**Kick-off: 400 W AC servo motor with holding brake**

Machine builders want one servo motor for ball screws, belt pulleys and reducers. Many of these axes are vertical and must stay put when the power fails. We plan 20,000 motors a year.

**Output**
- 400 W: 1.3 N m continuous at 3000 rpm, 3.8 N m peak, 4500 rpm top speed.
- Shaft load of 245 N radial at the tip together with 98 N thrust either way. Bearing life 20,000 h at 3000 rpm.
- With power off, the shaft holds 1.3 N m and has at most 1.2° of play.
- Absolute position to 17 bits a turn. Whole turns stay counted through a power cut.

**Supply and leads**
- The customer's amplifier gives three-phase power, rated 129 V and 2.3 A, with 6.9 A peaks.
- The brake has 24 V DC, which may sag by 10 %.
- The encoder has 5 V, a 3.6 V battery and RS-422.
- Two leads, at least 250 mm long: a six-way power plug of 4.2 mm pitch, and a 3 x 3 encoder plug.

**Mounting, fixed by the machines**
- 60 mm square face, pilot 50 h7 and 3 mm high, four M5 screws on a 70 mm circle. The screws are driven from the motor's side with a straight key.
- Plain shaft, 14 h6, ending 30 mm ahead of the mounting face.

**Room and mass**
- At most 175 mm behind the mounting face and 70 mm square. Lead exits may reach 48 mm from the shaft's axis.
- At most 2.4 kg with leads.

**Environment**
- 40 °C air, oil mist and splashes, mounted on a 250 x 250 x 12 mm aluminium plate.
- Class F winding, 155 °C at most.
- IP55, except at the shaft and the plugs.

We are a motor maker with our own machining, winding, grinding, moulding and electronics assembly. Foundries, press shops, forges, powder-metal firms, sheet-metal shops, rubber moulders, platers and catalogue suppliers are all within reach.

## Design

## What the axis asks of the shaft

At 3000 rpm, 1.3 N m is 1.3 x 314 = 408 W. The hardest mechanical case is 245 N at the shaft tip with 98 N of thrust. The hardest thermal case is rated torque held for hours in 40 °C air. The brake must hold when its linings are worn, and release when the coil is hot and has only 21.6 V.

## Five sections on one shaft

From the front come flange, stator, brake housing, rear bracket and encoder cover. Everything behind the flange is a square with four recessed corners, so that a key reaches the M5 screws. The stator's wall lies 4.5 mm from each screw's axis, and a cap head needs 4.25. At the wider rear bracket 3.4 mm remain, and the key needs 2.3.

An aluminium jacket round the stator is the obvious housing. The recess roots lie 29.8 mm from the axis. A 3 mm jacket would leave the core 26.8 mm of radius, and with the same 3.5 mm yoke each slot would lose about a quarter of its area. Resin moulded round the winding is the housing instead, and the core grows to 57 mm diameter.

The brake could sit behind the rear bearing. The bearing span would then shrink to about 79 mm, the front bearing's load would rise from 323 to 355 N, and the encoder would hang out beyond the brake. I put the brake between the bearings and seat the encoder directly on the rear one.

## Twelve slots, eight poles

The core is 100 sheets of 0.5 mm electrical steel, 50 mm long with a 30 mm bore. The rotor is 29.2 mm across, which leaves an air gap of 0.4 mm. Rated torque asks for a shear of 1.3 / (2π x 0.0146² x 0.05) = 19 kPa at its surface.

A core that opens would wind more easily. A closed ring keeps the bore round without joints, and a needle can wind it through 1.5 mm slot openings. Each tooth has 60 turns of 0.5 mm wire. Four coils in series make a phase, and a ring-shaped board joins the phases in star.

I estimate 1.36 N m at 2.3 A and 3.8 N m at 6.9 A. With 12 slots and 8 poles, cogging repeats every 15°, so the two magnet rings are turned 7.5° against each other to cancel most of it. They are bedded in elastic adhesive on a steel sleeve and wrapped in glass tape.

At two million sheets a year, a progressive die is the only sensible way to make laminations.

## Getting 58 W out through resin

A phase has 4 x 0.66 = 2.64 ohm, so the copper gives 3 x 2.3² x 2.64 = 42 W cold, and 58 W at 120 °C. The resin conducts some of it. A silicone pad, squeezed from 0.5 to 0.4 mm between stator and flange, shortens the path at the front.

Four M3 tie bolts, drawn to 1 kN each, hold the stack together. If they clamped on resin, its creep would slacken them. Four steel sleeves, welded to the core and as long as the stator body, take the force at 1000 / 10.6 = 95 MPa. They also carry heat and earth to the flange and the brake housing. The rear bearing's 78 N bends the flange joint by 8.6 N m, which adds 164 N to the worst-placed bolt. Thrust adds up to 39 N, so the joint stays shut. A 2 mm dowel clocks each of the three joints.

Flange, brake housing, rear bracket and encoder base are A380 die castings. Their cored rooms are drafted, and they have 0.4 mm of stock where they are machined.

## Two bearings, one of them fixed

The front 6003 carries 245 x 147.5 / 112 = 323 N. With a dynamic rating of about 6.0 kN it lasts some 35,000 h. It floats against a wave washer, which pushes with 0.8 mm x 70 N/mm = 56 N.

The rear 6001 takes 78 N radially and up to 98 + 56 = 154 N along the shaft. That equals about 305 N, and with a 5.1 kN rating gives 26,000 h. A retainer plate clamps its outer ring. The encoder's disc hub and its screw clamp the inner ring.

The shaft is C45, turned and ground. Its 14 mm end sees 245 N x 27 mm, or 25 MPa. A notch factor of about 2.1 at the 0.4 mm corner makes that 52 MPa, against some 250 MPa of fatigue strength.

## Holding with the power off

Six springs press the armature on a lined disc, and the disc on a fixed plate. With 111 N, two faces, a mean radius of 19.55 mm and a friction of 0.4, the brake holds 1.74 N m. It keeps 1.3 N m down to a friction of 0.30, or 0.31 when worn. A permanent-magnet brake would be stronger for its size, but its coil current must stay within a window to cancel the magnet, which suits a sagging supply badly.

Three ground spacers, 6.0 mm long, stand beside a pack of 5.8 mm and so set the 0.2 mm gap. The disc slides on a square hub. The square gives 0.7° of play and the armature's notches 0.25°. A hub that slipped on to its key would add 0.27° and make 1.22°, just over the limit, so its light press fit is also bonded with a medium-strength retaining compound. On about 350 mm² at 7 mm radius, the brake's 1.74 N m shears the bond at 0.7 MPa, a small part of its strength.

The coil has 73 ohm and takes 7.9 W at 24 V. Hot and at 21.6 V, I estimate a pull of 155 N or more across the widest new gap of 0.25 mm.

The yoke is turned from bar. Armature and plate are stamped and ground. The hub is sintered, because its square and keyway then come from the press.

## Reading 131,072 places

A resolver is tough, but its error of several arc minutes swamps a 17-bit step of 10 arc seconds. I use a glass disc. Ten Gray code tracks tell which of 512 sine periods is in the light, and each period is divided into 256. A ring magnet is there for counting whole turns on the battery; the sensors that read it from the main board aren't in the model yet.

The optical gap is 0.3 mm. The clamped rear bearing leaves only its own play, and shims under the detector board take up the tolerances.

## Leads and water

The four power wires are potted in the stator's resin and leave through a moulded block. The brake pair has a lower, wider block behind it, and the encoder cable leaves through the cover. A nitrile bush seals each exit.

O-rings, squeezed by 20 %, seal the three spigots. A 2 mm gasket, squeezed to 1.6, seals the cover. Bonded seals lie under the tie bolts and cover screws. Cover, blocks, insulators and dust ring are injection moulded in glass-filled PBT.

## Building and opening it

1. Wind the core, solder board and leads, and mould the body round them.
2. Stand the rotor in the flange, then lower stator and brake housing over it.
3. Build up the brake from behind, wiping surplus compound off the hub before the disc goes on. Fit the bracket and tighten the tie bolts.
4. Fit the rear bearing, its retainer, the encoder base and the code wheel. Slide the detector in under the disc and align it on its live signal with a test lamp, while its screws can still be reached. Then fit dust ring, LED and main board.
5. Plug in the encoder cable, with the cover held 45 mm back on a folded loop of wires, and close the cover.

Four screws open the encoder for service. An M4 thread in the disc hub draws it off. The winding cannot be repaired; the stator is replaced whole.

## Check against the brief

- **1.3 N m continuous, 400 W:** to be tested; estimate 1.36 N m.
- **3.8 N m peak:** to be tested; the estimate has no margin. If the motor falls short, the core must grow longer, for which 18.5 mm of length are free.
- **4500 rpm:** not met on 129 V, and to be tested on more. The winding's own voltage is then about 160 V between lines, so the amplifier must give more than its rated 129 V. Before release the buyer must confirm that it can do so at top speed; with fewer turns, 3.8 N m would take more than 6.9 A.
- **Shaft load and 20,000 h:** met by calculation for fatigue, 26,000 h at the weaker bearing. The grease's life at the bearings' running temperature isn't shown, and must be worked out before the grease is chosen.
- **Holding 1.3 N m:** met by calculation, 1.74 N m new and about 1.67 N m at a worn gap of 0.32 mm.
- **Play 1.2°:** met by calculation, 0.7 + 0.25 = 0.95° with the hub bonded to the shaft, and to be tested. That is at nominal sizes: the tolerances of hub and disc must keep the square's slack, drawn as 0.08 mm, below 0.108 mm.
- **Release at 21.6 V:** to be tested. At 0.32 mm the estimated pull is as low as 109 N against 107 N of spring, so that gap is the end of the brake's life. How many emergency stops wear it there from 0.25 mm has still to be found.
- **17 bits and turn count:** met in resolution by calculation, 512 x 256 = 131,072; accuracy to be tested. The chip that divides each period by 256 isn't in the model yet and must be drawn in on the main board. Counting through a power cut isn't shown: turn sensors and a counter must be drawn in, then tried on the battery alone.
- **Mounting face, shaft and key access:** met, with a 60 mm square, a pilot of 49.99 x 3 mm, four 5.8 mm holes on 70 mm, a 13.995 mm shaft ending 30 mm ahead, and 3.4 mm for a key that needs 2.3.
- **Length 175 mm, section 70 mm, exits 48 mm:** met, at 156.5, 62.2 and 42 mm.
- **Mass 2.4 kg:** met, about 2.1 kg with leads.
- **Leads 250 mm and plugs:** met, about 300 mm. The encoder's eight wires carry 5 V, ground, battery, two RS-422 pairs and the shield.
- **Winding below 155 °C:** to be tested; estimate 120 to 135 °C. There is no temperature sensor, so the amplifier must guard against overload.
- **IP55:** to be tested. The shaft has only a narrow gap, so a motor mounted shaft up needs a guard.

The brake has no hand release, so moving a dead axis needs 24 V.

design.py (build123d, millimetres) builds the pieces and their assembly, and ends with product, the parts list, where each made piece names the folder of its shop programs. Its other words: bodies: what moves as one, the first standing still; joins: how the copies of a body hold; joints: a tree, each at 0 in the pose drawn; after: joints that move first; stops: copies that meet at the end of a range; springs: their two ends; cables: drawn only; order: each copy with the way it comes from, and how far; show: about six seconds of the product at work; stands: false if it is held, hung or bolted down; mounted: what a wall, door or bench holds; yearly: how many are made in a year; spec: the ratings, loads, sizes and flows of such a product; drives: what moves each axis; tools: tool points with their payload. Part 1 of 3:

FILE: design.py
"""Pieces that lie on the motor's axis are built with z along it, pointing to the rear, and y up.
Sizes named Z_... are distances behind the mounting face."""

import math
from functools import cache

from build123d import *


# ---- Housing stack
FRAME = 60
HALF = FRAME / 2
LENGTH = 156.5
FLANGE_T, BODY_L, HOUSING_L, BAND_T, GASKET_GAP = 7, 72.5, 32, 3, 1.6
Z_BODY = FLANGE_T
Z_HOUSING = Z_BODY + BODY_L
Z_BRACKET = Z_HOUSING + HOUSING_L
Z_COVER = Z_BRACKET + BAND_T + GASKET_GAP
COVER_L = LENGTH - Z_COVER
BAND_GROW = 1  # the bracket and the cover's rim stand this far proud of the body
AXIS_HEIGHT = HALF + BAND_GROW
TOP = AXIS_HEIGHT + HALF
SHELF_EDGE, RECESS_ROOT, FLAT_EDGE = (29.6, 15.6), (20.8, 20.8), (19.3, HALF)  # one recessed corner
ROOT_R, EDGE_R = 4, 1.2
TIE_X, TIE_Y = 15.2, 25.5
TIE_BOLT_L, TIE_THREAD_L, TIE_SHANK_D, TIE_HEAD, TIE_SOCKET = 113, 10, 2.7, (5.5, 3), (2.5, 1.6)  # M3, rolled
# The tie bolts are drawn to 1 kN and clamp through four steel sleeves, so that the resin's creep cannot slacken them
TIE_SLEEVE_D, TIE_SLEEVE_BORE = 5, 3.4
# A dowel ISO 2338 clocks each of the three joints of the stack, and so the stator to the encoder
DOWEL_AT, DOWEL_D, DOWEL_L, DOWEL_OUT, DOWEL_PLAY = (24.9, 15.6), 2, 6, 2, 0.1
# A bonded seal under each tie bolt and cover screw: its lip keeps water out of the encoder, and its steel ring carries the clamp force
SEAL_D, SEAL_LIP_D, SEAL_BORE, SEAL_T, SEAL_LIP_T = 5.7, 4.4, 3, 1, 1.25
SPOT_D, SPOT_DEPTH = 6, 0.2  # bare seats of the tie bolts' seals
STOCK = 0.4  # on cast and moulded faces that are machined
CAST_R = 0.6  # in the inside corners of castings and mouldings
LEAD_IN, NOSE_R = 0.5, 0.4  # chamfer at the mouth of a seat; radius in turned corners
SPIGOT_D, SPIGOT_L, SPIGOT_PLAY = 52, 3, 0.04
REAR_SPIGOT_D, REAR_SPIGOT_L = 54, 2.7
CORD, GROOVE_W, GROOVE_DEPTH, GROOVE_AT = 1, 1.3, 0.8, 0.7  # O-rings on the spigots
CLEARANCE = {2: 2.4, 2.5: 2.9, 3: 3.4}
PITCH = {2: 0.4, 2.5: 0.45, 3: 0.5, 4: 0.7}

# ---- Flange: the machine face of a 60 frame servo, pilot 50 h7, four M5 on PCD 70
PILOT_D, PILOT_H = 50, 3
MOUNT_PCD, MOUNT_D, FLANGE_R = 70, 5.8, 3.5
SHAFT_HOLE_D = 17.5
FLANGE_PARTING = FLANGE_T / 2
FLANGE_POCKET, FLANGE_RIB = (20.4, 23.6, 2), 3  # inner and outer radius, floor

# ---- Bearings (bore, outside, width, outside of the inner ring)
FRONT_BEARING, REAR_BEARING = (17, 35, 10, 22.8), (12, 28, 8, 17.1)
SEAT_PLAY, JOURNAL_TIGHT = 0.01, 0.008  # H7 and k5
Z_FRONT_BEARING, WASHER_GAP, WASHER_T = 0.5, 1.3, 0.5
BRACKET_LIP, ABUTMENT_D = 2, 24.5
Z_REAR_BEARING = Z_BRACKET + BRACKET_LIP
Z_RETAINER = Z_REAR_BEARING + REAR_BEARING[2]
RETAINER_NIP = 0.15  # the outer ring stands this far out of its seat, so that the retainer clamps it at any width of the bearing
Z_BASE = Z_RETAINER - RETAINER_NIP

# ---- Stator: 12 slots
# Each coil has 60 turns of 0.5 wire, which fill 69 % of its room over the enamel; the needle's lane between two coils stays free.
# Warm, the motor gives 1.36 N m at 2.3 A and 3.8 N m at 6.9 A. At rated load on a 250 x 250 x 12 plate in 40 degrees C, the winding
# reaches 120 to 135 degrees C of its 155: the heat goes through the filled resin, the sleeves and the heat pad into the flange.
TEETH, SHEET_T, SHEETS = 12, 0.5, 100
CORE_D, BORE_D, Z_CORE = 57, 30, 16.9
CORE_L = SHEETS * SHEET_T
TOOTH_W, SHOE_Y, YOKE_Y, SLOT_OPENING, SLOT_R = 4.2, 16, 25, 1.5, 0.5
PEG_Y, PEG_D, PEG_L = 26, 1.2, 2
SEAM_D, SEAM_DEPTH = 3, 0.6  # four grooves for the stack's weld seams
LINER_T, LINER_OUT = 0.25, 2  # the liner stands out of the core at each end and laps the insulators, for creepage
COIL_IN, COIL_OUT, COIL_BORE_W = SHOE_Y + LINER_T, YOKE_Y - LINER_T, TOOTH_W + 2 * LINER_T
SADDLE_T, SADDLE_R, END_TURN_T = 2.4, 0.3, 2.7
INNER_CHEEK, OUTER_CHEEK = (6.2, 4.2), (11.6, 5.2)  # width and height
CHEEK_T = 1.2
WIRE_D, TAIL_X, TAIL_Y, TAIL_HOLE = 0.5, 1.5, 18.1, 0.8
RING_BOARD_D, RING_BOARD_BORE, RING_BOARD_T = 52, 33.4, 0.8
Z_RING_BOARD = Z_CORE + CORE_L + OUTER_CHEEK[1]
PHASE_RINGS = {"W": 20.3, "U": 22.45, "V": 24.6}  # radius of each phase's track
LEAD_HOLE = 1.2
LUG_W, LUG_T, LUG_L, LUG_BARREL = 3, 0.5, 12, (3.2, 4.5)  # the earth lug's tongue, which is welded on the core; its barrel's diameter and length
HEAT_PAD, HEAT_PAD_GAP = (51, 37.5, 0.5), 0.4  # outside, bore, thickness; as squeezed between flange and stator
FRONT_RECESS, REAR_RECESS = SPIGOT_L + HEAT_PAD_GAP, SPIGOT_L + 0.2
FLOAT_ROOM = 0.8  # more depth behind the front bearing, which floats

# ---- Rotor: 8 poles
AIR_GAP, WRAP_T = 0.4, 0.2
# Magnets and code disc are bedded in elastic silicone adhesive, cured at 120 degrees C, so that the warm metal inside them cannot burst them
BEDDING = 0.15
ROTOR_D = BORE_D - 2 * AIR_GAP
SLEEVE_D, SLEEVE_BORE, PRESS = 23, 18, 0.03  # reamed on ground
MAGNET_L, MAGNET_SKEW = CORE_L / 2, 7.5
BALANCE_D, BALANCE_T, BALANCE_BORE = 28, 4, SLEEVE_BORE - 0.02  # reamed under size, so that the brass still grips when the rotor is hot

# ---- Brake
# Six springs press with 111 N, which holds 1.7 N m on two linings of static friction 0.4. The new gap is 0.20 to 0.25, with no matching of parts.
# At 110 degrees C and 21.6 V the coil still lifts the armature at a worn gap of 0.32.
YOKE_SEAT, WEB_T, WEB_HOLE = 1.5, 2.5, 20  # the seat lies so far behind the housing's joint face
BRAKE_D, BRAKE_BORE, BRAKE_PCD = 53, 17.6, 46.6
YOKE_L, COIL_GROOVE, GROOVE_FLOOR = 19, (13.5, 20.5), 3.5
YOKE_WELL = (4.6, 3.2)  # for the heads of the yoke's screws
BRAKE_GAP, ARMATURE_T, LINING_T, CARRIER_T, PLATE_T = 0.2, 2.8, 1, 1, 2.3
DISC_D, LINING_BORE, PLATE_BORE = 41.6, 36.6, 26
PLATE_WELL = (5, 1.2)  # for the heads of the plate's screws
Z_YOKE = Z_HOUSING + YOKE_SEAT
Z_POLES = Z_YOKE + YOKE_L
Z_ARMATURE = Z_POLES + BRAKE_GAP
Z_LINING = Z_ARMATURE + ARMATURE_T
Z_CARRIER = Z_LINING + LINING_T
Z_PLATE = Z_CARRIER + CARRIER_T + LINING_T
SPACER_D, SPACER_BORE, SPACER_L = 4.4, 2.6, Z_PLATE - Z_POLES
SPACER_NOTCH, HUB_PLAY = SPACER_D + 0.1, 0.08  # together they leave the braked shaft 1 degree of play
SPRING_WIRE, SPRING_D, SPRING_COILS, SPRING_FREE, SPRING_POCKET = 0.7, 4, 11, 15.2, 12
SPRING_L = SPRING_POCKET + BRAKE_GAP
BRAKE_COIL_L, POTTING = YOKE_L - GROOVE_FLOOR - 0.3, 0.15
COIL_R = COIL_GROOVE[1] - POTTING
HUB_AF, HUB_R, HUB_BORE, HUB_SQUARE_L, HUB_LEAD_IN = 19, 3, 14, 4, 0.4  # behind its square the hub is a 45 degree cone, which leads the disc on
Z_HUB = Z_LINING + 0.4
HUB_TIGHT = 0.012  # a light fit, which the sintered wall bears: it is bonded too, so that the key's slack adds no play, and the hub's nose shuts it in against the bearing's inner ring
HUB_NOSE_D, HUB_L = 16.8, Z_REAR_BEARING - Z_HUB - 0.15
KEY_W, KEY_L, KEY_SEAT, KEY_ROOF = 4, 8, 2.5, 1.8  # DIN 6885 A, a size under the usual one, to leave wall in the hub
Z_KEY = Z_HUB + 1 + KEY_L / 2

# ---- Rear bracket and encoder
BRACKET_H = Z_BASE - Z_BRACKET
BEARING_BOSS_D, LOBE_D, BASE_PILOT_D, BASE_PILOT_L = 36.6, 9, 43, 1.6
RIB_T, RIB_H, RIB_L, RIB_PLAY = 1.6, 3.4, (18, 10), 0.2  # four ribs locate gasket and cover; lengths at the top and at the sides
RETAINER_D, RETAINER_T, EAR_D = 31, 1.5, 6.4
BASE_D, BASE_ROOM, BASE_FLOOR, BASE_HOLE = 46.6, 4.2, 2.5, 16.5
BASE_STEP_D, BASE_STEP, BASE_KEY = 44, 1.3, 3
BASE_TOP = BASE_ROOM + BASE_FLOOR
PAD_H, POST_D, POST_H = 0.5, 5.2, 12
SHIM_T = 0.5  # chosen from 0.1 to 0.9 for each motor, to set the optical gap once the disc is on
Z_DETECTOR = Z_BASE + BASE_TOP + PAD_H + SHIM_T
DETECTOR_T, ARRAY_W, ARRAY_T, GRATING_T, OPTICAL_GAP = 1, 5, 1.2, 0.5, 0.3
TRACK_R = 13  # the light path lies this far below the axis
# 17 bits: ten Gray code tracks tell which of the sine track's 512 periods is in the light, and each period is divided into 256
CODE_TRACKS, TRACK_PITCH, TRACK_W, SINE_TRACK_W = 10, 0.3, 0.2, 0.7
Z_CODE_DISC = Z_DETECTOR + DETECTOR_T + ARRAY_T + GRATING_T + OPTICAL_GAP
CODE_DISC_D, CODE_DISC_BORE, CODE_DISC_T = 32, 11, 1
Z_MAIN_BOARD, MAIN_BOARD_T = Z_BASE + BASE_TOP + POST_H, 1.6
Z_DUST_RING = Z_BASE + BASE_TOP - BASE_STEP
DUST_RING_H = Z_MAIN_BOARD - Z_DUST_RING - 0.15  # shut in by the board, which only the posts carry
ARM_W, ARM_T, ARM_TOP, ARM_WINDOW = 13.8, 2.2, DUST_RING_H - 2, (9.8, 3)  # the header passes through the window
LED_D, LED_L, LED_RIM, LED_BEAM = 4.7, 4.5, (5.4, 0.3), 4.4  # TO-46 can with a collimating lens
LED_PITCH, LED_HOLE = 2.54, 0.7
HEADER_Y, HEADER_PINS, HEADER_PITCH, HEADER_HOLE = -18.6, 7, 1.27, 0.65
HEADER_AT = (-(HEADER_PINS - 1) * HEADER_PITCH / 2, HEADER_Y)  # its first way
HEADER_W, HEADER_PIN_D, HEADER_SOCKET_H, HEADER_REACH = 2.1, 0.44, 4.4, 2.8  # the pins reach so far into the socket under the main board
SOCKET_W, SOCKET_L, SOCKET_H, SOCKET_Y = 13.25, 4.05, 4.25, 11.5  # JST GH, 8 ways
# The disc hub slides on the shaft's ground stub, and its screw clamps the rear bearing's inner ring, which leaves the shaft no end float
STUB_D, STUB_PLAY, STUB_L = 9, 0.01, 9.3
Z_STUB, Z_DISC_HUB = Z_RETAINER - 0.3, Z_RETAINER
DISC_HUB_WEB, JACK_THREAD = (9.5, 12.5), 4  # from and to; an M4 screw in the web draws the hub off
COUNT_MAGNET, COUNT_MAGNET_GLUE = (12, 8, 2), 0.1  # outside, bore, width
DISC_HUB_L = Z_MAIN_BOARD - 1 - Z_DISC_HUB

# ---- Shaft: output end 14 h6 x 30, with a 60 degree centre hole
SHAFT_D, SHAFT_OUT, LAND_D = 14, 30, 16.6
COLLAR_D, WAIST_D = 19.6, 16.6
CENTRE_HOLE = (2, 3.4, 4.5)  # drill, mouth, depth
TAIL_CENTRE = 4  # mouth of the centre at the encoder's end
RELIEF_W, RELIEF_DEPTH = 0.9, 0.2
Z_COLLAR = Z_FRONT_BEARING + FRONT_BEARING[2]
Z_ROTOR_SEAT = Z_CORE - BALANCE_T
Z_WAIST = Z_CORE + CORE_L + BALANCE_T + 1.5
Z_SHAFT_END = Z_STUB + STUB_L

# ---- Cover and lead exits
COVER_WALL, COVER_EDGE, COVER_BOSS_D = 2, 0.8, 6
COVER_DRAFT = math.degrees(math.atan(BAND_GROW / COVER_L))
COVER_BOSS_H = 8  # on the bracket
COVER_SCREW_L, COVER_SCREW_GRIP, HEAD_WELL_D = 35, 4, 6.2
COVER_SEAT = Z_BRACKET + COVER_BOSS_H - Z_COVER
COVER_HEAD = COVER_SEAT + COVER_SCREW_L - COVER_SCREW_GRIP - SEAL_T
GASKET_T = 2
EXIT_W, EXIT_L, EXIT_TOP, EXIT_WALL, EXIT_R, EXIT_BLEND = 25.2, 15, 36.7, 1.4, 3, 0.5
EXIT_FLOOR, BUSH_PROUD = HALF + 0.5, 0.7
Z_CABLE = 147.5
POWER_BLOCK, Z_POWER = (19, 10, 12), 73.7  # width, length, height
POWER_WALL, POWER_BUSH_H = 1.8, 4
POWER_FOOT, POWER_TOE = (6, 2.3), (1.5, 1)  # a foot at each end is moulded into the stator body: length and depth; its toe's reach and height
POCKET_PITCH, POCKET_DEPTH = 6, 0.8
POCKET_ROWS = ((2, 1.2, 9.6), (2.8, 2, 6.5))  # width, height, level of the floor
BRAKE_BLOCK, Z_BRAKE_BLOCK = (24, 11, 8.3), 86
BRAKE_WALL, BLOCK_SCREW_X, BRAKE_BUSH_W = 1.6, 9, 11
Z_BRAKE_LEADS, LEAD_SLEEVE_D, LEAD_SLEEVE_BORE = 86.5, 4, 3.5
SQUEEZE = 0.11  # a rubber bush loses this share of its height, and its holes are so much smaller than its leads

# ---- Leads and plugs
LEAD_D, LEAD_PITCH, PAIR_D, SLEEVE_OUT, CABLE_D, CORE_WIRE_D = 2.3, 4, 1.4, 7, 7, 0.8
LEAD_X = {name: (k - 1.5) * LEAD_PITCH for k, name in enumerate(("V", "W", "U", "PE"))}  # left to right
Z_LEADS = Z_RING_BOARD + RING_BOARD_T + LEAD_D / 2  # the power leads lie on the connection board, potted in the body's resin
PAIR_X = (-1, 1)
LOOP_R, LOOP_END = (2.6, 2.4), -8  # the encoder cores' service loop: its two bends, and its lower end
POWER_PLUG, POWER_PITCH, POWER_ROLL = (13.8, 9.6, 10.6), 4.2, 17  # Mini-Fit Jr, 2 x 3
SIGNAL_PLUG, SIGNAL_PITCH, SIGNAL_YAW = (14, 14, 10.8), 4.14, 17  # Mini-Universal Mate-N-Lok, 3 x 3
# The pins as the amplifier's cables have them. They count along each row; on the power plug, 4 to 6 lie on the latch's side
POWER_PINS = {"U": 1, "V": 2, "W": 3, "PE": 4, "B1": 5, "B2": 6}
SIGNAL_PINS = {"MR": 1, "MRR": 2, "BAT": 3, "MD": 4, "MDR": 5, "+5V": 7, "GND": 8, "SHIELD": 9}
CORE_COLOURS = {"+5V": "red", "GND": "black", "BAT": "orange", "MR": "blue", "MRR": "white", "MDR": "green", "MD": "yellow", "SHIELD": "grey"}  # in the order of the board's socket
SILO_W, SILO_L, LATCH_W, LATCH_H = 3.7, 9.4, 3.4, 2
SHELL_L, SHELL_H, SHELL_W, SHELL_NECK, SHELL_GRIP = 20.5, 17.6, 19.6, 12.6, 3
SHELL_JACKET = 8.5  # the cable's jacket reaches this far into the clamp shell
SHELL_SCREW = (5.7, 3.8)  # from the cable's axis, from the cable end


def polar(r, angle):
    return r * math.cos(math.radians(angle)), r * math.sin(math.radians(angle))


def ring_of(r, count, start=0):
    return [polar(r, start + 360 * k / count) for k in range(count)]


def corners(x, y):
    return [(x, y), (-x, y), (-x, -y), (x, -y)]


def lean(depth, angle):
    return depth * math.tan(math.radians(angle))


# ---- Hole patterns
MOUNT_AT = ring_of(MOUNT_PCD / 2, 4, 45)
TIE_AT = corners(TIE_X, TIE_Y)
TOOTH_ANGLES = [360 * k / TEETH for k in range(TEETH)]  # from the tooth at the top
HALF_SLOT = 180 / TEETH
SPRING_AT = ring_of(BRAKE_PCD / 2, 6, 15)
SPACER_ANGLE, YOKE_SCREW_ANGLE = 45, 105
SPACER_AT, YOKE_SCREW_AT = ring_of(BRAKE_PCD / 2, 3, SPACER_ANGLE), ring_of(BRAKE_PCD / 2, 3, YOKE_SCREW_ANGLE)
RETAINER_AT, BASE_SCREW_AT = ring_of(17.5, 3, 90), ring_of(18, 2)
COVER_SCREW_AT = corners(25.4, 12)
POST_AT = corners(*polar(19.2, 35))
DETECTOR_SCREW_AT = [polar(18.4, 270 + side * 32) for side in (-1, 1)]  # outside the disc, so that the head is aligned on the live signal
HEADER_PIN_AT = [(HEADER_AT[0] + k * HEADER_PITCH, HEADER_AT[1]) for k in range(HEADER_PINS)]
TAIL_R, TAIL_ANGLE = math.hypot(TAIL_X, TAIL_Y), math.degrees(math.atan2(TAIL_X, TAIL_Y))
LEAD_PAD_ANGLE = {name: math.degrees(math.acos(-LEAD_X[name] / r)) for name, r in PHASE_RINGS.items()}
LEAD_PAD_AT = {name: polar(r, LEAD_PAD_ANGLE[name]) for name, r in PHASE_RINGS.items()}


# ---- Sketches and features that many pieces use
def figure(points):
    """A closed outline through (u, v) points; a third number rounds that corner."""
    area = sum(a[0] * b[1] - b[0] * a[1] for a, b in zip(points, [*points[1:], points[0]]))
    with BuildSketch() as sketch:
        Polygon(*[p[:2] for p in (points if area > 0 else points[::-1])], align=None)
        for u, v, radius in (p for p in points if len(p) > 2):
            fillet(sketch.vertices().sort_by_distance((u, v, 0))[0], radius)
    return sketch.sketch


def turned(points, mode=Mode.ADD, at=(0, 0, 0), along=(0, 0, 1)):
    """Revolves an (r, z) outline into the piece that is being built, or out of it."""
    revolve(Plane(at, z_dir=along).location * Rot(90, 0, 0) * figure(points), Axis(at, along), mode=mode)


def ring_section(d, bore, length, edge=0, lead_in=0):
    """The (r, z) outline of a ring, chamfered outside by edge and inside by lead_in."""
    r, b = d / 2, bore / 2
    points = [(b, lead_in), (b + lead_in, 0), (r - edge, 0), (r, edge), (r, length - edge), (r - edge, length), (b + lead_in, length), (b, length - lead_in)]
    return list(dict.fromkeys(points))


def boss(at, d, root, tip, angle, mode=Mode.ADD):
    """A drafted boss or core pin along z, d across at its root."""
    turned([(0, root), (d / 2, root), (d / 2 - lean(abs(tip - root), angle), tip), (0, tip)], mode, (*at, 0))


def footed_boss(at, d, root, tip, angle):
    """A drafted boss that is blended into the face that it stands on."""
    foot, under = d / 2 + CAST_R + 0.05, root - math.copysign(0.3, tip - root)
    turned([(0, under), (foot, under), (foot, root), (d / 2, root, CAST_R), (d / 2 - lean(abs(tip - root), angle), tip), (0, tip)], at=(*at, 0))


def drafted(sketch, height, angle):
    """A sketch drawn out along its normal (or against it), its sides leaning in by the draft angle."""
    face = sketch.face()
    way = face.normal_at() * math.copysign(1, height)
    prism = Solid.extrude(face, way * abs(height))
    return prism.draft([side for side in prism.faces() if abs(side.normal_at().dot(way)) < 0.5], Plane(face.center(), z_dir=way), angle)


def slab(w, l, root, height, angle, radius, at=(0, 0)):
    """A drafted block with round corners, w x l at its root, that rises along z."""
    return drafted(Pos(*at, root) * figure([(*p, radius) for p in corners(w / 2, l / 2)]), height, angle)


def hollow(r, mouth, floor, bosses, boss_r):
    """A round cast room that rises along z, with screw bosses blended into its wall."""
    with BuildSketch(Plane.XY.offset(mouth)) as plan:
        Circle(r)
        with Locations(*bosses):
            Circle(boss_r, mode=Mode.SUBTRACT)
        fillet([v for v in plan.vertices() if math.hypot(v.X, v.Y) > r - 0.1 and any(math.dist((v.X, v.Y), at) < boss_r + 0.1 for at in bosses)], 1.2)
    with BuildPart() as inside:
        add(drafted(plan.sketch, floor - mouth, 3))
        fillet(inside.edges().group_by(Axis.Z)[-1], CAST_R)
    return inside.part


def outline(grow=0, edge=None):
    """The motor's section: a square with four recessed corners, grown all round."""
    right = [(HALF, 0), SHELF_EDGE, RECESS_ROOT, FLAT_EDGE]
    upper = right + [(-x, y) for x, y in right[:0:-1]]
    with BuildSketch() as sketch:
        Polygon(*upper, *[(-x, -y) for x, y in upper], align=None)
        if grow:
            offset(amount=grow, kind=Kind.INTERSECTION)
        bends = [v for v in sketch.vertices() if abs(v.Y) > 1]
        roots = [v for v in bends if abs(abs(v.X) - abs(v.Y)) < 3]
        fillet([v for v in bends if v not in roots], edge or EDGE_R + grow)
        fillet([v for v in sketch.vertices() if abs(abs(v.X) - abs(v.Y)) < 3], ROOT_R - grow)
    return sketch.sketch


def plain(places, z, way, d, depth, **more):
    """Drilled holes that enter at z and run along +z or -z."""
    return [{"at": (*p, z), "along": (0, 0, way), "d": d, "depth": depth, **more} for p in places]


def tapped(places, z, way, m, depth, **more):
    """Tapped holes with so much full thread."""
    return plain(places, z, way, m - PITCH[m], depth + 3 * PITCH[m], tap=m, tap_depth=depth, **more)


def dowel_seat(z, way):
    """The reamed hole, H7, that a dowel is pressed into."""
    return plain([DOWEL_AT], z, way, DOWEL_D - 0.1, DOWEL_L - DOWEL_OUT, ream=DOWEL_D, countersink=DOWEL_D + 0.4)


def drill(holes):
    """Takes holes out of the piece that is being built: countersink, thread, drilled depth and point."""
    for hole in holes:
        r, depth = hole.get("ream", hole["d"]) / 2, hole["depth"]
        major = hole.get("tap", 2 * r) / 2
        sink = hole.get("countersink", 2 * major) / 2
        wall = [(sink, 0), (major, sink - major)]
        if "tap" in hole:
            wall += [(major, hole["tap_depth"]), (r, hole["tap_depth"])]
        turned(list(dict.fromkeys([(0, 0), *wall, (r, depth), (0, depth + (0 if hole.get("flat") else lean(r, 31)))])), Mode.SUBTRACT, hole["at"], hole["along"])


def spigot(d, length, face, way):
    """The turned contour of a spigot, from its end to the joint face and out over it."""
    r = (d - SPIGOT_PLAY) / 2
    return [(r - 0.4, face + way * length), (r, face + way * (length - 0.4)), (r, face, NOSE_R), (FRAME * 0.75, face)]


def groove_span(face, way):
    return sorted((face + way * GROOVE_AT, face + way * (GROOVE_AT + GROOVE_W)))


def turn_spigot(d, length, face, way):
    """Faces a joint and leaves its spigot, with the groove for the O-ring."""
    contour, end = spigot(d, length, face, way), face + way * length
    turned([(0, end), *contour, (contour[-1][0], end + way), (0, end + way)], Mode.SUBTRACT)
    z0, z1 = groove_span(face, way)
    turned([(d / 2 - GROOVE_DEPTH, z0), (d / 2, z0), (d / 2, z1), (d / 2 - GROOVE_DEPTH, z1)], Mode.SUBTRACT)


def turn_bore(contour):
    """Bores out all that lies inside an (r, z) contour."""
    turned([(0, contour[0][1]), *contour, (0, contour[-1][1])], Mode.SUBTRACT)


def face_off(z, way):
    """Takes away all that lies beyond a plane."""
    split(bisect_by=Plane.XY.offset(z), keep=Keep.BOTTOM if way > 0 else Keep.TOP)


# ---- Flange
FLANGE_END = FLANGE_T + SPIGOT_L
WASHER_FLOOR = Z_FRONT_BEARING - WASHER_GAP
FRONT_SEAT_R = (FRONT_BEARING[1] + SEAT_PLAY) / 2
PILOT = [(PILOT_D / 2 - 0.3, -PILOT_H), (PILOT_D / 2 - 0.005, -PILOT_H + 0.3), (PILOT_D / 2 - 0.005, 0, NOSE_R), (FRAME * 0.75, 0)]
FLANGE_BORE = [(FRONT_SEAT_R + LEAD_IN, FLANGE_END), (FRONT_SEAT_R, FLANGE_END - LEAD_IN), (FRONT_SEAT_R, WASHER_FLOOR, NOSE_R), (SHAFT_HOLE_D / 2, WASHER_FLOOR), (SHAFT_HOLE_D / 2, -PILOT_H - 1)]
FLANGE_HOLES = plain(MOUNT_AT, 0, 1, MOUNT_D, FLANGE_T + 1, countersink=6.2) + tapped(TIE_AT, 0, 1, 3, FLANGE_T + 1, countersink=3.4)
FLANGE_JOINT_HOLES = dowel_seat(FLANGE_T, -1) + plain(TIE_AT, FLANGE_T, -1, 3 - PITCH[3], 1, countersink=TIE_SLEEVE_BORE)  # lead-ins for the tie bolts


def flange_pocket(mouth):
    inner, outer, floor = FLANGE_POCKET
    with BuildSketch(Plane.XY.offset(mouth)) as plan:
        Circle(outer)
        Circle(inner, mode=Mode.SUBTRACT)
        with Locations((FLANGE_RIB / 2, FLANGE_RIB / 2)):
            Rectangle(outer, outer, align=Align.MIN, mode=Mode.INTERSECT)
        fillet(plan.vertices(), 1.2)
    with BuildPart() as pocket:
        add(drafted(plan.sketch, floor - mouth, 2.5))
        fillet(pocket.edges().group_by(Axis.Z)[0], CAST_R)
    return pocket.part


@cache
def flange_casting():
    end, seat, front = FLANGE_END + STOCK, FRONT_SEAT_R - STOCK, -PILOT_H - STOCK
    with BuildPart() as casting:
        add(slab(FRAME, FRAME, FLANGE_PARTING, FLANGE_T / 2 + STOCK, 2, FLANGE_R))
        mirror(about=Plane.XY.offset(FLANGE_PARTING))
        footed_boss((0, 0), PILOT_D + 3 * STOCK, -STOCK, front, 3)
        footed_boss((0, 0), SPIGOT_D + 3 * STOCK, FLANGE_T + STOCK, end, 3)
        turn_bore([(seat, end), (seat - STOCK, WASHER_FLOOR + STOCK, 0.8), (SHAFT_HOLE_D / 2 - STOCK, WASHER_FLOOR + STOCK), (SHAFT_HOLE_D / 2 - 1.5 * STOCK, front)])
        with PolarLocations(0, 4, 45):  # pockets and ribs between the bearing boss and the spigot
            add(flange_pocket(end), mode=Mode.SUBTRACT)
        for at in MOUNT_AT:
            for tip in (-1, FLANGE_T + 1):
                boss(at, MOUNT_D - 1, FLANGE_PARTING, tip, -3, Mode.SUBTRACT)
    return casting.part


def make_flange():
    with BuildPart() as flange:
        add(flange_casting())
        turned([(0, -PILOT_H), *PILOT, (PILOT[-1][0], -PILOT_H - 1), (0, -PILOT_H - 1)], Mode.SUBTRACT)
        turn_spigot(SPIGOT_D, SPIGOT_L, FLANGE_T, 1)
        turn_bore(FLANGE_BORE)
        drill(FLANGE_JOINT_HOLES + FLANGE_HOLES)
    return flange.part


def make_heat_pad():
    return ring(*HEAT_PAD)


def tie_bolt_head():
    """The (r, z) outline from under the head to the middle of its top."""
    d, high = TIE_HEAD
    return [(TIE_SHANK_D / 2, -0.2), (TIE_SHANK_D / 2 + 0.2, 0), (d / 2, 0), (d / 2, high - 0.3), (d / 2 - 0.3, high), (0, high)]


def make_tie_bolt():
    run_out = TIE_THREAD_L - TIE_BOLT_L
    with BuildPart() as bolt:
        turned([(0, -TIE_BOLT_L), (TIE_SHANK_D / 2 - 0.2, -TIE_BOLT_L), (1.5, 0.35 - TIE_BOLT_L), (1.5, run_out), (TIE_SHANK_D / 2, run_out), *tie_bolt_head()])
        with BuildSketch(Plane.XY.offset(TIE_HEAD[1])):
            RegularPolygon(TIE_SOCKET[0] / 2, 6, major_radius=False)
        extrude(amount=-TIE_SOCKET[1], mode=Mode.SUBTRACT)
    return bolt.part


# ---- Rotor
JOURNALS = {  # ground: diameter, from, to
    "output": (SHAFT_D - 0.005, -SHAFT_OUT, -PILOT_H),
    "front": (FRONT_BEARING[0] + JOURNAL_TIGHT, Z_FRONT_BEARING - 0.5, Z_COLLAR),
    "rotor": (SLEEVE_BORE + PRESS, Z_ROTOR_SEAT, Z_WAIST),
    "hub": (HUB_BORE + HUB_TIGHT, Z_HUB, Z_REAR_BEARING),
    "rear": (REAR_BEARING[0] + JOURNAL_TIGHT, Z_REAR_BEARING, Z_STUB),
    "stub": (STUB_D - STUB_PLAY, Z_STUB, Z_SHAFT_END),
}
SHAFT_GROOVES = [  # diameter, from, to: a relief at each ground shoulder
    (JOURNALS["front"][0] - 2 * RELIEF_DEPTH, Z_COLLAR - RELIEF_W, Z_COLLAR),
    *[(JOURNALS[name][0] - 2 * RELIEF_DEPTH, JOURNALS[name][1], JOURNALS[name][1] + RELIEF_W) for name in ("rotor", "hub", "rear", "stub")],
]
SHAFT_HOLE = tapped([(0, 0)], Z_SHAFT_END, -1, 3, 7.5)


def shaft_contours(stock=0.0):
    """The shaft's outline from each end to the collar, with stock on what is ground."""
    output, front, rotor, hub, rear, stub = (d / 2 + stock for d, _, _ in JOURNALS.values())
    land, collar, waist = LAND_D / 2, COLLAR_D / 2, WAIST_D / 2
    nose = [(output - 0.5, -SHAFT_OUT), (output, 0.5 - SHAFT_OUT), (output, -PILOT_H, NOSE_R), (land - 0.2, -PILOT_H), (land, 0.2 - PILOT_H),
            (land, Z_FRONT_BEARING - 1.3), (front, JOURNALS["front"][1]), (front, Z_COLLAR), (collar, Z_COLLAR)]
    tail = [(stub - 0.4, Z_SHAFT_END), (stub, Z_SHAFT_END - 0.4), (stub, Z_STUB), (rear - 0.4, Z_STUB), (rear, Z_STUB - 0.4),
            (rear, Z_REAR_BEARING), (hub - 0.3, Z_REAR_BEARING), (hub, Z_REAR_BEARING - 0.3), (hub, Z_HUB), (waist, Z_HUB),
            (waist, Z_WAIST + 1), (rotor, Z_WAIST - 1), (rotor, Z_ROTOR_SEAT), (collar, Z_ROTOR_SEAT)]
    return nose, tail


def make_shaft():
    nose, tail = shaft_contours()
    pilot, mouth, depth = CENTRE_HOLE
    with BuildPart() as shaft:
        turned([(0, -SHAFT_OUT), *nose, *tail[::-1], (0, Z_SHAFT_END)])
        for d, z0, z1 in SHAFT_GROOVES:
            turned([(d / 2, z0), (d / 2 + 0.5, z0), (d / 2 + 0.5, z1), (d / 2, z1)], Mode.SUBTRACT)
        for z, way, d in ((-SHAFT_OUT, 1, mouth), (Z_SHAFT_END, -1, TAIL_CENTRE)):  # 60 degree centres
            turned([(0, z), (d / 2, z), (0, z + way * lean(d / 2, 60))], Mode.SUBTRACT)
        drill(plain([(0, 0)], -SHAFT_OUT, 1, pilot, depth) + SHAFT_HOLE)
        with BuildSketch(Plane((0, HUB_BORE / 2 - KEY_SEAT, Z_KEY), x_dir=(0, 0, 1), z_dir=(0, 1, 0))):
            SlotOverall(KEY_L, KEY_W)
        extrude(amount=KEY_W, mode=Mode.SUBTRACT)
    return shaft.part


def ring(d, bore, length, edge=0, lead_in=0):
    with BuildPart() as piece:
        turned(ring_section(d, bore, length, edge, lead_in))
    return piece.part


ROTOR_CORE = (SLEEVE_D, SLEEVE_BORE, CORE_L, LEAD_IN, LEAD_IN)
BALANCE_RING = (BALANCE_D, BALANCE_BORE, BALANCE_T, 0.3, 0.3)


def make_rotor_core():
    return ring(*ROTOR_CORE)


def make_balance_ring():
    return ring(*BALANCE_RING)


def make_magnet_ring():
    return ring(ROTOR_D - 2 * WRAP_T, SLEEVE_D + 2 * BEDDING, MAGNET_L, 0.2, 0.3)


def make_magnet_wrap():
    return ring(ROTOR_D, ROTOR_D - 2 * WRAP_T, CORE_L)


# ---- Stator
def on_tooth(x, y, *radius, turn):
    """A point given on the tooth at the top, turned about the axis."""
    return (*polar(math.hypot(x, y), math.degrees(math.atan2(y, x)) + turn), *radius)


def flank(y):
    """How far from its tooth's middle a coil reaches at the height y."""
    return lean(y, HALF_SLOT) - SLOT_OPENING / 2 / math.cos(math.radians(HALF_SLOT))


def slot_points(turn, wall):
    """Both sides of the slot to the right of a tooth, from one side given on that tooth; the last point is the slot's middle."""
    first = [on_tooth(*p, turn=turn) for p in wall]
    return first + [on_tooth(-x, y, *radius, turn=turn - 2 * HALF_SLOT) for x, y, *radius in wall[-2::-1]]


def slot_wall(inset=0.0):
    """One side of a slot, from the tip of the shoe to the middle of the yoke."""
    x, y0, y1, r = TOOTH_W / 2 + inset, SHOE_Y + inset, YOKE_Y - inset, SLOT_R - inset
    return [(flank(SHOE_Y), y0), (x, y0, r), (x, y1, r), (lean(y1, HALF_SLOT), y1, r)]


def slot_outline(turn):
    mouth = BORE_D / 2 - 1.5
    return slot_points(turn, [(flank(mouth), mouth), *slot_wall()])


PEG_AT = ring_of(PEG_Y, TEETH, 90)
SEAM_AT = ring_of(CORE_D / 2 - SEAM_DEPTH + SEAM_D / 2, 4)


def core_ring():
    with BuildSketch() as sketch:
        Circle(CORE_D / 2)
        Circle(BORE_D / 2, mode=Mode.SUBTRACT)
        with Locations(*SEAM_AT):
            Circle(SEAM_D / 2, mode=Mode.SUBTRACT)
        with Locations(*TIE_AT):
            Circle(TIE_SLEEVE_D / 2, mode=Mode.SUBTRACT)
    return sketch.sketch


def make_lamination():
    with BuildPart() as lamination:
        with BuildSketch():
            add(core_ring())
            with PolarLocations(0, TEETH):
                add(figure(slot_outline(0)), mode=Mode.SUBTRACT)
            with Locations(*PEG_AT):
                Circle(PEG_D / 2, mode=Mode.SUBTRACT)
        extrude(amount=SHEET_T)
    return lamination.part


def make_tie_sleeve():
    return ring(TIE_SLEEVE_D, TIE_SLEEVE_BORE, BODY_L)


LINER_L = CORE_L + 2 * LINER_OUT


def make_slot_liner():
    with BuildPart() as liner:
        extrude(figure(slot_points(0, slot_wall()) + slot_points(0, slot_wall(LINER_T))[::-1]), amount=LINER_L)
    return liner.part


def cheek_outlines():
    """The two cheeks of an insulator, which carry the slot's walls on beyond the core."""
    with BuildSketch() as inner:
        with Locations((0, SHOE_Y)):
            Rectangle(INNER_CHEEK[0], 3, align=(Align.CENTER, Align.MAX))
        Circle(BORE_D / 2 + 0.05, mode=Mode.SUBTRACT)
    with BuildSketch() as outer:
        with Locations((0, YOKE_Y + CHEEK_T / 2)):
            Rectangle(OUTER_CHEEK[0], CHEEK_T)
    return (inner.sketch, INNER_CHEEK[1]), (outer.sketch, OUTER_CHEEK[1])


FOOT_END = PEG_Y + PEG_D / 2 + 0.4


def make_tooth_insulator():
    with BuildPart() as insulator:
        start = SHOE_Y - 0.5
        with BuildSketch(Plane.XZ.offset(-start)):
            add(figure([(-TOOTH_W / 2, 0), (TOOTH_W / 2, 0), (TOOTH_W / 2, SADDLE_T, SADDLE_R), (-TOOTH_W / 2, SADDLE_T, SADDLE_R)]))
        extrude(amount=start - FOOT_END)
        for sketch, height in cheek_outlines():
            add(drafted(sketch, height, 0.6))
        turned([(0, 0), (PEG_D / 2 + 0.02, 0), (PEG_D / 2 + 0.02, 0.2 - PEG_L), (PEG_D / 2 - 0.2, -PEG_L), (0, -PEG_L)], at=(0, PEG_Y, 0))
    return insulator.part


def coil_section(y, build=0.0):
    """Round a tooth with its liners and saddles, at the height y, with so much wire on it."""
    with BuildSketch(Plane((0, y, CORE_L / 2), x_dir=(1, 0, 0), z_dir=(0, -1, 0))) as section:
        RectangleRounded(COIL_BORE_W + 2 * build, CORE_L + 2 * (SADDLE_T + build), SADDLE_R + LINER_T + build)
    return section.sketch


def coil_hull(inner, outer):
    """The outside of a coil between two heights, from the core's front face: thin at the shoe and thick at the yoke, with its end turns pressed flat."""
    with BuildPart() as hull:
        add(drafted(coil_section(outer, flank(outer) - COIL_BORE_W / 2), outer - inner, HALF_SLOT))
        face_off(-SADDLE_T - END_TURN_T, -1)
        face_off(CORE_L + SADDLE_T + END_TURN_T, 1)
    return hull.part


def make_stator_coil():
    with BuildPart() as coil:
        add(coil_hull(COIL_IN, COIL_OUT))
        extrude(coil_section(YOKE_Y), amount=YOKE_Y - SHOE_Y, mode=Mode.SUBTRACT)
        ends = coil.faces().filter_by(Axis.Y)
        fillet([edge for end in ends for edge in end.inner_wires()[0].edges()], SLOT_R - LINER_T)
        with BuildSketch(Plane.XY.offset(CORE_L + SADDLE_T + WIRE_D)):  # start and finish
            with Locations((TAIL_X, TAIL_Y), (-TAIL_X, TAIL_Y)):
                Circle(WIRE_D / 2)
        extrude(amount=OUTER_CHEEK[1] + RING_BOARD_T - SADDLE_T - WIRE_D)
    return coil.part


def make_connection_board():
    with BuildPart() as board:
        with BuildSketch():
            Circle(RING_BOARD_D / 2)
            Circle(RING_BOARD_BORE / 2, mode=Mode.SUBTRACT)
            with Locations(*ring_of(TAIL_R, TEETH, 90 - TAIL_ANGLE), *ring_of(TAIL_R, TEETH, 90 + TAIL_ANGLE)):
                Circle(TAIL_HOLE / 2, mode=Mode.SUBTRACT)
            with Locations(*LEAD_PAD_AT.values()):
                Circle(LEAD_HOLE / 2, mode=Mode.SUBTRACT)
        extrude(amount=RING_BOARD_T)
    return board.part


LUG_X = -LEAD_X["PE"]
LUG_Y = math.sqrt((CORE_D / 2) ** 2 - LUG_X ** 2) - LUG_T  # the foot of its barrel


def make_earth_lug():
    """About the motor's axis, with the lead at z = 0: the tongue lies on the core, and the barrel points up."""
    with BuildPart() as lug:
        with BuildSketch():
            Circle(CORE_D / 2 + LUG_T)
            Circle(CORE_D / 2, mode=Mode.SUBTRACT)
            with Locations((LUG_X, 0)):
                Rectangle(LUG_W, FRAME, align=(Align.CENTER, Align.MIN), mode=Mode.INTERSECT)
        extrude(amount=-LUG_L)
        with BuildSketch(Plane((LUG_X, LUG_Y, 0), z_dir=(0, 1, 0))):
            Circle(LUG_BARREL[0] / 2)
        extrude(amount=LUG_BARREL[1])
        with Locations(Pos(LUG_X, LUG_Y + LUG_BARREL[1], 0) * Rot(-90, 0, 0)):
            Hole(LEAD_D / 2, LUG_BARREL[1] - 0.2)
    return lug.part


def chinks():
    """The core's rim within 1.5 of each sleeve, blended into the sleeve."""
    with BuildSketch() as near:
        with Locations(*TIE_AT):
            Circle(TIE_SLEEVE_D / 2 + 1.5)
    with BuildSketch() as rim:
        Circle(CORE_D / 2)
        with Locations(*TIE_AT):
            Circle(TIE_SLEEVE_D / 2)
        fillet([v for v in rim.vertices() if abs(v.Y) > 1 and math.hypot(v.X, v.Y) < CORE_D / 2 + 0.01], 0.4)
        add(near.sketch, mode=Mode.INTERSECT)
    return rim.sketch


@cache
def wound_core():
    """The room of core, sleeves, liners, insulators, coils and board in the stator body, from the body's front face."""
    with BuildPart() as tooth_end:
        add(coil_hull(SHOE_Y, YOKE_Y))
        face_off(CORE_L - 1, -1)
        for sketch, height in cheek_outlines():
            extrude(Pos(0, 0, CORE_L) * sketch, amount=height)
        with Locations((0, YOKE_Y, CORE_L)):
            Box(TOOTH_W, FOOT_END - YOKE_Y, SADDLE_T, align=(Align.CENTER, Align.MIN, Align.MIN))
        mirror(about=Plane.XY.offset(CORE_L / 2))
        with Locations((0, TAIL_Y, CORE_L)):
            Box(2 * (TAIL_X + WIRE_D), 2 * WIRE_D, OUTER_CHEEK[1], align=(Align.CENTER, Align.CENTER, Align.MIN))
    with BuildPart() as core:
        with BuildSketch():
            add(core_ring())
            with PolarLocations(YOKE_Y, TEETH, HALF_SLOT):  # resin fills each slot between its two coils
                Rectangle(YOKE_Y - BORE_D / 2 + 2, SLOT_OPENING - 0.1, align=(Align.MAX, Align.CENTER), mode=Mode.SUBTRACT)
        extrude(amount=CORE_L)
        with BuildSketch(Plane.XY.offset(-LINER_OUT)):  # the liners' ends
            RegularPolygon(YOKE_Y + CHEEK_T / 2, TEETH, major_radius=False, rotation=HALF_SLOT)
            RegularPolygon(COIL_OUT - 0.1, TEETH, major_radius=False, rotation=HALF_SLOT, mode=Mode.SUBTRACT)
        extrude(amount=LINER_L)
        with BuildSketch(Plane.XY.offset(Z_BODY - Z_CORE)):
            with Locations(*TIE_AT):
                Circle(TIE_SLEEVE_D / 2)
        extrude(amount=BODY_L)
        with BuildSketch(Plane.XY.offset(-OUTER_CHEEK[1])):
            add(chinks())
        extrude(amount=CORE_L + 2 * OUTER_CHEEK[1])
        with PolarLocations(0, TEETH):
            add(tooth_end.part)
        with Locations((0, 0, Z_RING_BOARD - Z_CORE)):
            add(ring(RING_BOARD_D, RING_BOARD_BORE, RING_BOARD_T))
    return core.part.moved(Pos(0, 0, Z_CORE - Z_BODY))


ON_BODY = Plane((0, HALF, Z_POWER - Z_BODY), x_dir=(-1, 0, 0), z_dir=(0, 1, 0))  # where the power block stands


@cache
def body_inserts():
    """All that lies in the stator body's mould: the wound core, the earth lug, the four leads, and the power block, which the resin fills up to the bush."""
    with BuildPart() as inserts:
        with Locations(ON_BODY):
            add(power_block_hull())
            add(power_block_feet())
            add(room(POWER_ROOM).split(Plane.XY.offset(POTTED_H), Keep.BOTTOM), mode=Mode.SUBTRACT)
        add(wound_core())
        with Locations((0, 0, Z_LEADS - Z_BODY)):
            add(make_earth_lug())
        for x, y in [*[(x, y - LEAD_HOLE) for x, y in LEAD_PAD_AT.values()], (LUG_X, LUG_Y + 0.1)]:
            with BuildSketch(Plane((x, y, Z_LEADS - Z_BODY), z_dir=(0, 1, 0))):
                Circle(LEAD_D / 2 + 0.05)
            extrude(amount=HALF + POTTED_H + 1 - y)
    return inserts.part


BODY_PARTING = Z_CORE + CORE_L / 2 - Z_BODY  # where the mould's two mandrels meet
BODY_RECESSES = [[(SPIGOT_D / 2 + LEAD_IN, z), (SPIGOT_D / 2, z + way * LEAD_IN), (SPIGOT_D / 2, z + way * depth)] for z, way, depth in ((0, 1, FRONT_RECESS), (BODY_L, -1, REAR_RECESS))]


@cache
def body_mandrel(way):
    """What forms the bore, the recess and the dowel's hole from the front (-1) or from the rear (1)."""
    face, depth = (BODY_L, REAR_RECESS) if way > 0 else (0, FRONT_RECESS)
    floor, bore, recess = face - way * depth, BORE_D / 2 + 0.1, SPIGOT_D / 2 - STOCK
    pin, mouth = (DOWEL_D + DOWEL_PLAY) / 2, face - way * 0.3
    with BuildPart() as mandrel:
        turned([(0, BODY_PARTING), (bore, BODY_PARTING), (bore + lean(abs(floor - BODY_PARTING), 0.6), floor), (recess - lean(depth, 1), floor), (recess, face), (0, face)])
        turned([(0, face), (pin + 0.3, face), (pin, mouth), (pin, mouth - way * DOWEL_OUT), (0, mouth - way * DOWEL_OUT)], at=(*DOWEL_AT, 0))
        if way < 0:
            boss((0, 0), FRONT_BEARING[1] + 2, floor - 0.1, floor + FLOAT_ROOM, 10)
    return mandrel.part


@cache
def body_blank():
    """The outside of the stator body as moulded, with the power block that stands on it."""
    with BuildPart() as blank:
        extrude(outline(), amount=BODY_L)
        with Locations(ON_BODY):
            add(power_block_hull())
    return blank.part


@cache
def make_stator_body():
    with BuildPart() as body:
        add(body_blank())
        for way in (-1, 1):
            add(body_mandrel(way), mode=Mode.SUBTRACT)
        for contour in BODY_RECESSES:
            turn_bore(contour)
        add(body_inserts(), mode=Mode.SUBTRACT)
    return body.part


# ---- Power and brake lead exits: z up, from the face that they stand on
POWER_ROOM = (POWER_BLOCK[0] - 2 * POWER_WALL + 0.6, POWER_BLOCK[1] - 2 * POWER_WALL, POWER_BLOCK[2] - POWER_WALL)

POTTED_H = POWER_ROOM[2] - POWER_BUSH_H
BRAKE_ROOM = (BRAKE_BUSH_W, BRAKE_BLOCK[1] - 2 * BRAKE_WALL, BRAKE_BLOCK[2] - BRAKE_WALL)
LEAD_AT = [(x, Z_LEADS - Z_POWER) for x in LEAD_X.values()]
PAIR_AT = [(x, Z_BRAKE_LEADS - Z_BRAKE_BLOCK) for x in PAIR_X]
BLOCK_SCREW_AT = [(-BLOCK_SCREW_X, 0), (BLOCK_SCREW_X, 0)]


def room(size):
    with BuildPart() as inside:
        add(slab(size[0], size[1], 0, size[2], 0.6, min(1, size[1] / 2 - 0.05)))
        fillet(inside.edges().group_by(Axis.Z)[-1], min(CAST_R, size[1] / 4))
    return inside.part


def brake_block_rooms():
    """The bush's room, and a pocket on each side of each screw."""
    with BuildPart() as rooms:
        add(room(BRAKE_ROOM))
        with Locations(*corners(BLOCK_SCREW_X - 0.3, 3.3)):
            add(room((3.4, 1.5, BRAKE_ROOM[2])))
    return rooms.part


def power_block_pockets():
    with BuildPart() as pockets:
        with BuildSketch(Plane.XZ.offset(POWER_BLOCK[1] / 2 - POCKET_DEPTH)):
            for w, h, floor in POCKET_ROWS:
                with Locations((0, floor + h / 2)), GridLocations(POCKET_PITCH, 0, 3, 1):
                    RectangleRounded(w, h, 0.3)
        extrude(amount=2 * POCKET_DEPTH)
    return pockets.part


def power_block_hull():
    with BuildPart() as hull:
        add(slab(*POWER_BLOCK[:2], 0, POWER_BLOCK[2], 0.6, 0.8))
        fillet(hull.edges().group_by(Axis.Z)[-1], 0.4)
    return hull.part


def power_block_feet():
    (length, depth), (reach, height) = POWER_FOOT, POWER_TOE
    inner, outer = POWER_ROOM[0] / 2, POWER_BLOCK[0] / 2
    with BuildPart() as feet:
        with BuildSketch(Plane.XZ):
            add(figure([(inner, 0), (inner, -depth), (outer + reach, -depth), (outer + reach, height - depth), (outer, height - depth), (outer, 0)]))
        extrude(amount=length / 2, both=True)
        mirror(about=Plane.YZ)
    return feet.part


def make_power_block():
    with BuildPart() as block:
        add(power_block_hull())
        add(room(POWER_ROOM), mode=Mode.SUBTRACT)
        add(power_block_feet())
        with Locations(*[(*at, POWER_BLOCK[2]) for at in LEAD_AT]):
            Hole(LEAD_D / 2 + 0.1)
        add(power_block_pockets(), mode=Mode.SUBTRACT)
    return block.part


def make_brake_block():
    w, l, h = BRAKE_BLOCK
    with BuildPart() as block:
        add(slab(w, l, 0, h, 0.6, 1.2))
        fillet(block.edges().group_by(Axis.Z)[-1], 0.4)
        add(brake_block_rooms(), mode=Mode.SUBTRACT)
        with BuildSketch(Plane.XY.offset(BRAKE_ROOM[2])):
            with Locations((0, PAIR_AT[0][1])):
                SlotCenterToCenter(PAIR_X[1] - PAIR_X[0], PAIR_D + 0.3)
        extrude(amount=BRAKE_WALL, mode=Mode.SUBTRACT)
        for at in BLOCK_SCREW_AT:
            boss(at, CLEARANCE[2.5], 0, h, 0.6, Mode.SUBTRACT)
    return block.part


def lead_hole(d):
    return round(d * (1 - SQUEEZE), 1)


def bush(size, holes, d):
    """A rubber bush that seals and grips its leads."""
    with BuildPart() as piece:
        add(room(size))
        with Locations(*holes):
            Hole(lead_hole(d) / 2)
    return piece.part


def make_power_bush():
    """Wider than its room, so that it shuts the resin in while the body is moulded."""
    return bush((POWER_ROOM[0] + 0.2, POWER_ROOM[1] + 0.4, POWER_BUSH_H), LEAD_AT, LEAD_D)


def make_brake_bush():
    """Higher than its room, and narrower by the room that it bulges into."""
    return bush((BRAKE_ROOM[0] - 1.4, BRAKE_ROOM[1] - 0.2, round(BRAKE_ROOM[2] / (1 - SQUEEZE), 1)), PAIR_AT, PAIR_D)


# ---- Brake
HOUSING_BORE = [(REAR_SPIGOT_D / 2 + LEAD_IN, HOUSING_L), (REAR_SPIGOT_D / 2, HOUSING_L - LEAD_IN), (REAR_SPIGOT_D / 2, HOUSING_L - REAR_SPIGOT_L - 0.3),
                (BRAKE_D / 2 + 0.3, HOUSING_L - REAR_SPIGOT_L - 0.8), (BRAKE_D / 2 + 0.3, YOKE_SEAT + 4), (BRAKE_D / 2 + 0.06, YOKE_SEAT + 3), (BRAKE_D / 2 + 0.06, YOKE_SEAT, NOSE_R),
                (WEB_HOLE / 2 - 1, YOKE_SEAT)]
HOUSING_HOLES = [
    *tapped(YOKE_SCREW_AT, -SPIGOT_L, 1, 2.5, SPIGOT_L + YOKE_SEAT + 1),
    *plain(TIE_AT, HOUSING_L, -1, 3.3, HOUSING_L + 0.5),
    *dowel_seat(0, 1),
    *dowel_seat(HOUSING_L, -1),
    *[{**hole, "at": (x, HALF, Z_BRAKE_BLOCK - Z_HOUSING), "along": (0, -1, 0)} for x, _ in BLOCK_SCREW_AT for hole in tapped([(0, 0)], 0, 1, 2.5, 6.5)],
    {"at": (0, HALF, Z_BRAKE_LEADS - Z_HOUSING), "along": (0, -1, 0), "d": LEAD_SLEEVE_D + 0.5, "depth": 4.5},
]


@cache
def housing_casting():
    nose, web, seat = -SPIGOT_L - STOCK, YOKE_SEAT - WEB_T, YOKE_SEAT + STOCK
    with BuildPart() as casting:
        extrude(Pos(0, 0, -STOCK) * outline(), amount=HOUSING_L + 2 * STOCK)
        footed_boss((0, 0), SPIGOT_D + 3 * STOCK, -STOCK, nose, 3)
        add(hollow(SPIGOT_D / 2 - 2.5, nose, web, YOKE_SCREW_AT, 2.8), mode=Mode.SUBTRACT)
        turn_bore([(WEB_HOLE / 2 + 0.2, web), (WEB_HOLE / 2, seat), (BRAKE_D / 2 - 0.6, seat, CAST_R), (BRAKE_D / 2, HOUSING_L + STOCK)])
    return casting.part


def make_brake_housing():
    with BuildPart() as housing:
        add(housing_casting())
        turn_spigot(SPIGOT_D, SPIGOT_L, 0, -1)
        face_off(HOUSING_L, 1)
        turn_bore(HOUSING_BORE)
        drill(HOUSING_HOLES)
    return housing.part


YOKE_RING = (BRAKE_D, BRAKE_BORE, YOKE_L, 0.4, 0.3)
YOKE_HOLES = [
    *plain(SPRING_AT, YOKE_L, -1, SPRING_D + 0.2, SPRING_POCKET, flat=True),
    *plain(YOKE_SCREW_AT, YOKE_L, -1, *YOKE_WELL, flat=True),
    *plain(YOKE_SCREW_AT, YOKE_L, -1, CLEARANCE[2.5], YOKE_L + 1),
    *tapped(SPACER_AT, YOKE_L, -1, 2.5, 6.5),
]
# The leads lie in a slot along the whole outer pole while the coil goes into the yoke, and the yoke into its housing
LEAD_SLOT_W, LEAD_SLOT_FLOOR = LEAD_SLEEVE_D, COIL_GROOVE[1] - 0.3


def make_brake_yoke():
    inner, outer = COIL_GROOVE
    with BuildPart() as yoke:
        turned(ring_section(*YOKE_RING))
        turned([(inner, GROOVE_FLOOR), (outer, GROOVE_FLOOR), (outer, YOKE_L), (inner, YOKE_L)], Mode.SUBTRACT)
        drill(YOKE_HOLES)
        with Locations((0, LEAD_SLOT_FLOOR, 0)):
            Box(LEAD_SLOT_W, HALF, YOKE_L, align=(Align.CENTER, Align.MIN, Align.MIN), mode=Mode.SUBTRACT)
    return yoke.part


def make_brake_coil():
    # Wound in layers on a split mandrel and wrapped in class F tape of 0.1, with no bobbin, so that the copper has the whole groove
    return ring(2 * COIL_R, 2 * (COIL_GROOVE[0] + POTTING), BRAKE_COIL_L, 0.3, 0.3)


def make_lead_sleeve():
    return ring(LEAD_SLEEVE_D, LEAD_SLEEVE_BORE, HALF - COIL_GROOVE[1])


def make_brake_spring():
    return ring(SPRING_D, SPRING_D - 2 * SPRING_WIRE, SPRING_L)


ARMATURE_NOTCHES = list(zip(SPACER_AT, ring_of(BRAKE_D / 2 + 1, 3, SPACER_ANGLE)))  # from, to
PLATE_HOLES = plain(SPACER_AT, PLATE_T, -1, *PLATE_WELL, flat=True) + plain(SPACER_AT, PLATE_T, -1, 2.7, PLATE_T + 1)


def make_armature():
    with BuildPart() as armature:
        with BuildSketch():
            Circle(BRAKE_D / 2)
            Circle(BRAKE_BORE / 2, mode=Mode.SUBTRACT)
            for a, b in ARMATURE_NOTCHES:
                SlotCenterPoint((Vector(a) + Vector(b)) / 2, b, SPACER_NOTCH, mode=Mode.SUBTRACT)
        extrude(amount=ARMATURE_T)
    return armature.part


def make_brake_plate():
    with BuildPart() as plate:
        add(ring(BRAKE_D, PLATE_BORE, PLATE_T))
        drill(PLATE_HOLES)
    return plate.part


def make_brake_spacer():
    return ring(SPACER_D, SPACER_BORE, SPACER_L)


def hub_square(play=0.0):
    """The hub's driving square, with a corner at the top, over the key."""
    return [(*p, HUB_R + play / 2) for p in ring_of((HUB_AF + play) / math.sqrt(2), 4)]


def make_disc_carrier():
    with BuildPart() as carrier:
        with BuildSketch():
            Circle(DISC_D / 2)
            add(figure(hub_square(HUB_PLAY)), mode=Mode.SUBTRACT)
        extrude(amount=CARRIER_T)
    return carrier.part


def make_brake_lining():
    return ring(DISC_D, LINING_BORE, LINING_T)


def hub_bore(d):
    with BuildSketch() as sketch:
        Circle(d / 2)
        Rectangle(KEY_W + 0.04, HUB_BORE / 2 + KEY_ROOF, align=(Align.CENTER, Align.MIN))
    return sketch.sketch


def hub_compact(bore):
    with BuildPart() as compact:
        extrude(figure(hub_square()), amount=HUB_L)
        extrude(hub_bore(bore), amount=HUB_L, mode=Mode.SUBTRACT)
    return compact.part


HUB_SEAT = [(HUB_BORE / 2 + HUB_LEAD_IN, 0), (HUB_BORE / 2, HUB_LEAD_IN), (HUB_BORE / 2, HUB_L + 1)]
HUB_NOSE = [(HUB_NOSE_D / 2 - 0.3, HUB_L), (HUB_NOSE_D / 2, HUB_L - 0.3), (HUB_NOSE_D / 2, HUB_SQUARE_L + (PLATE_BORE - HUB_NOSE_D) / 2, NOSE_R), (PLATE_BORE / 2, HUB_SQUARE_L)]


def make_brake_hub():
    with BuildPart() as hub:
        add(hub_compact(HUB_BORE - STOCK))
        turn_bore(HUB_SEAT)
        turned([*HUB_NOSE, (PLATE_BORE / 2, HUB_L)], Mode.SUBTRACT)
    return hub.part


# ---- Rear bracket
REAR_SEAT_R = (REAR_BEARING[1] + SEAT_PLAY) / 2
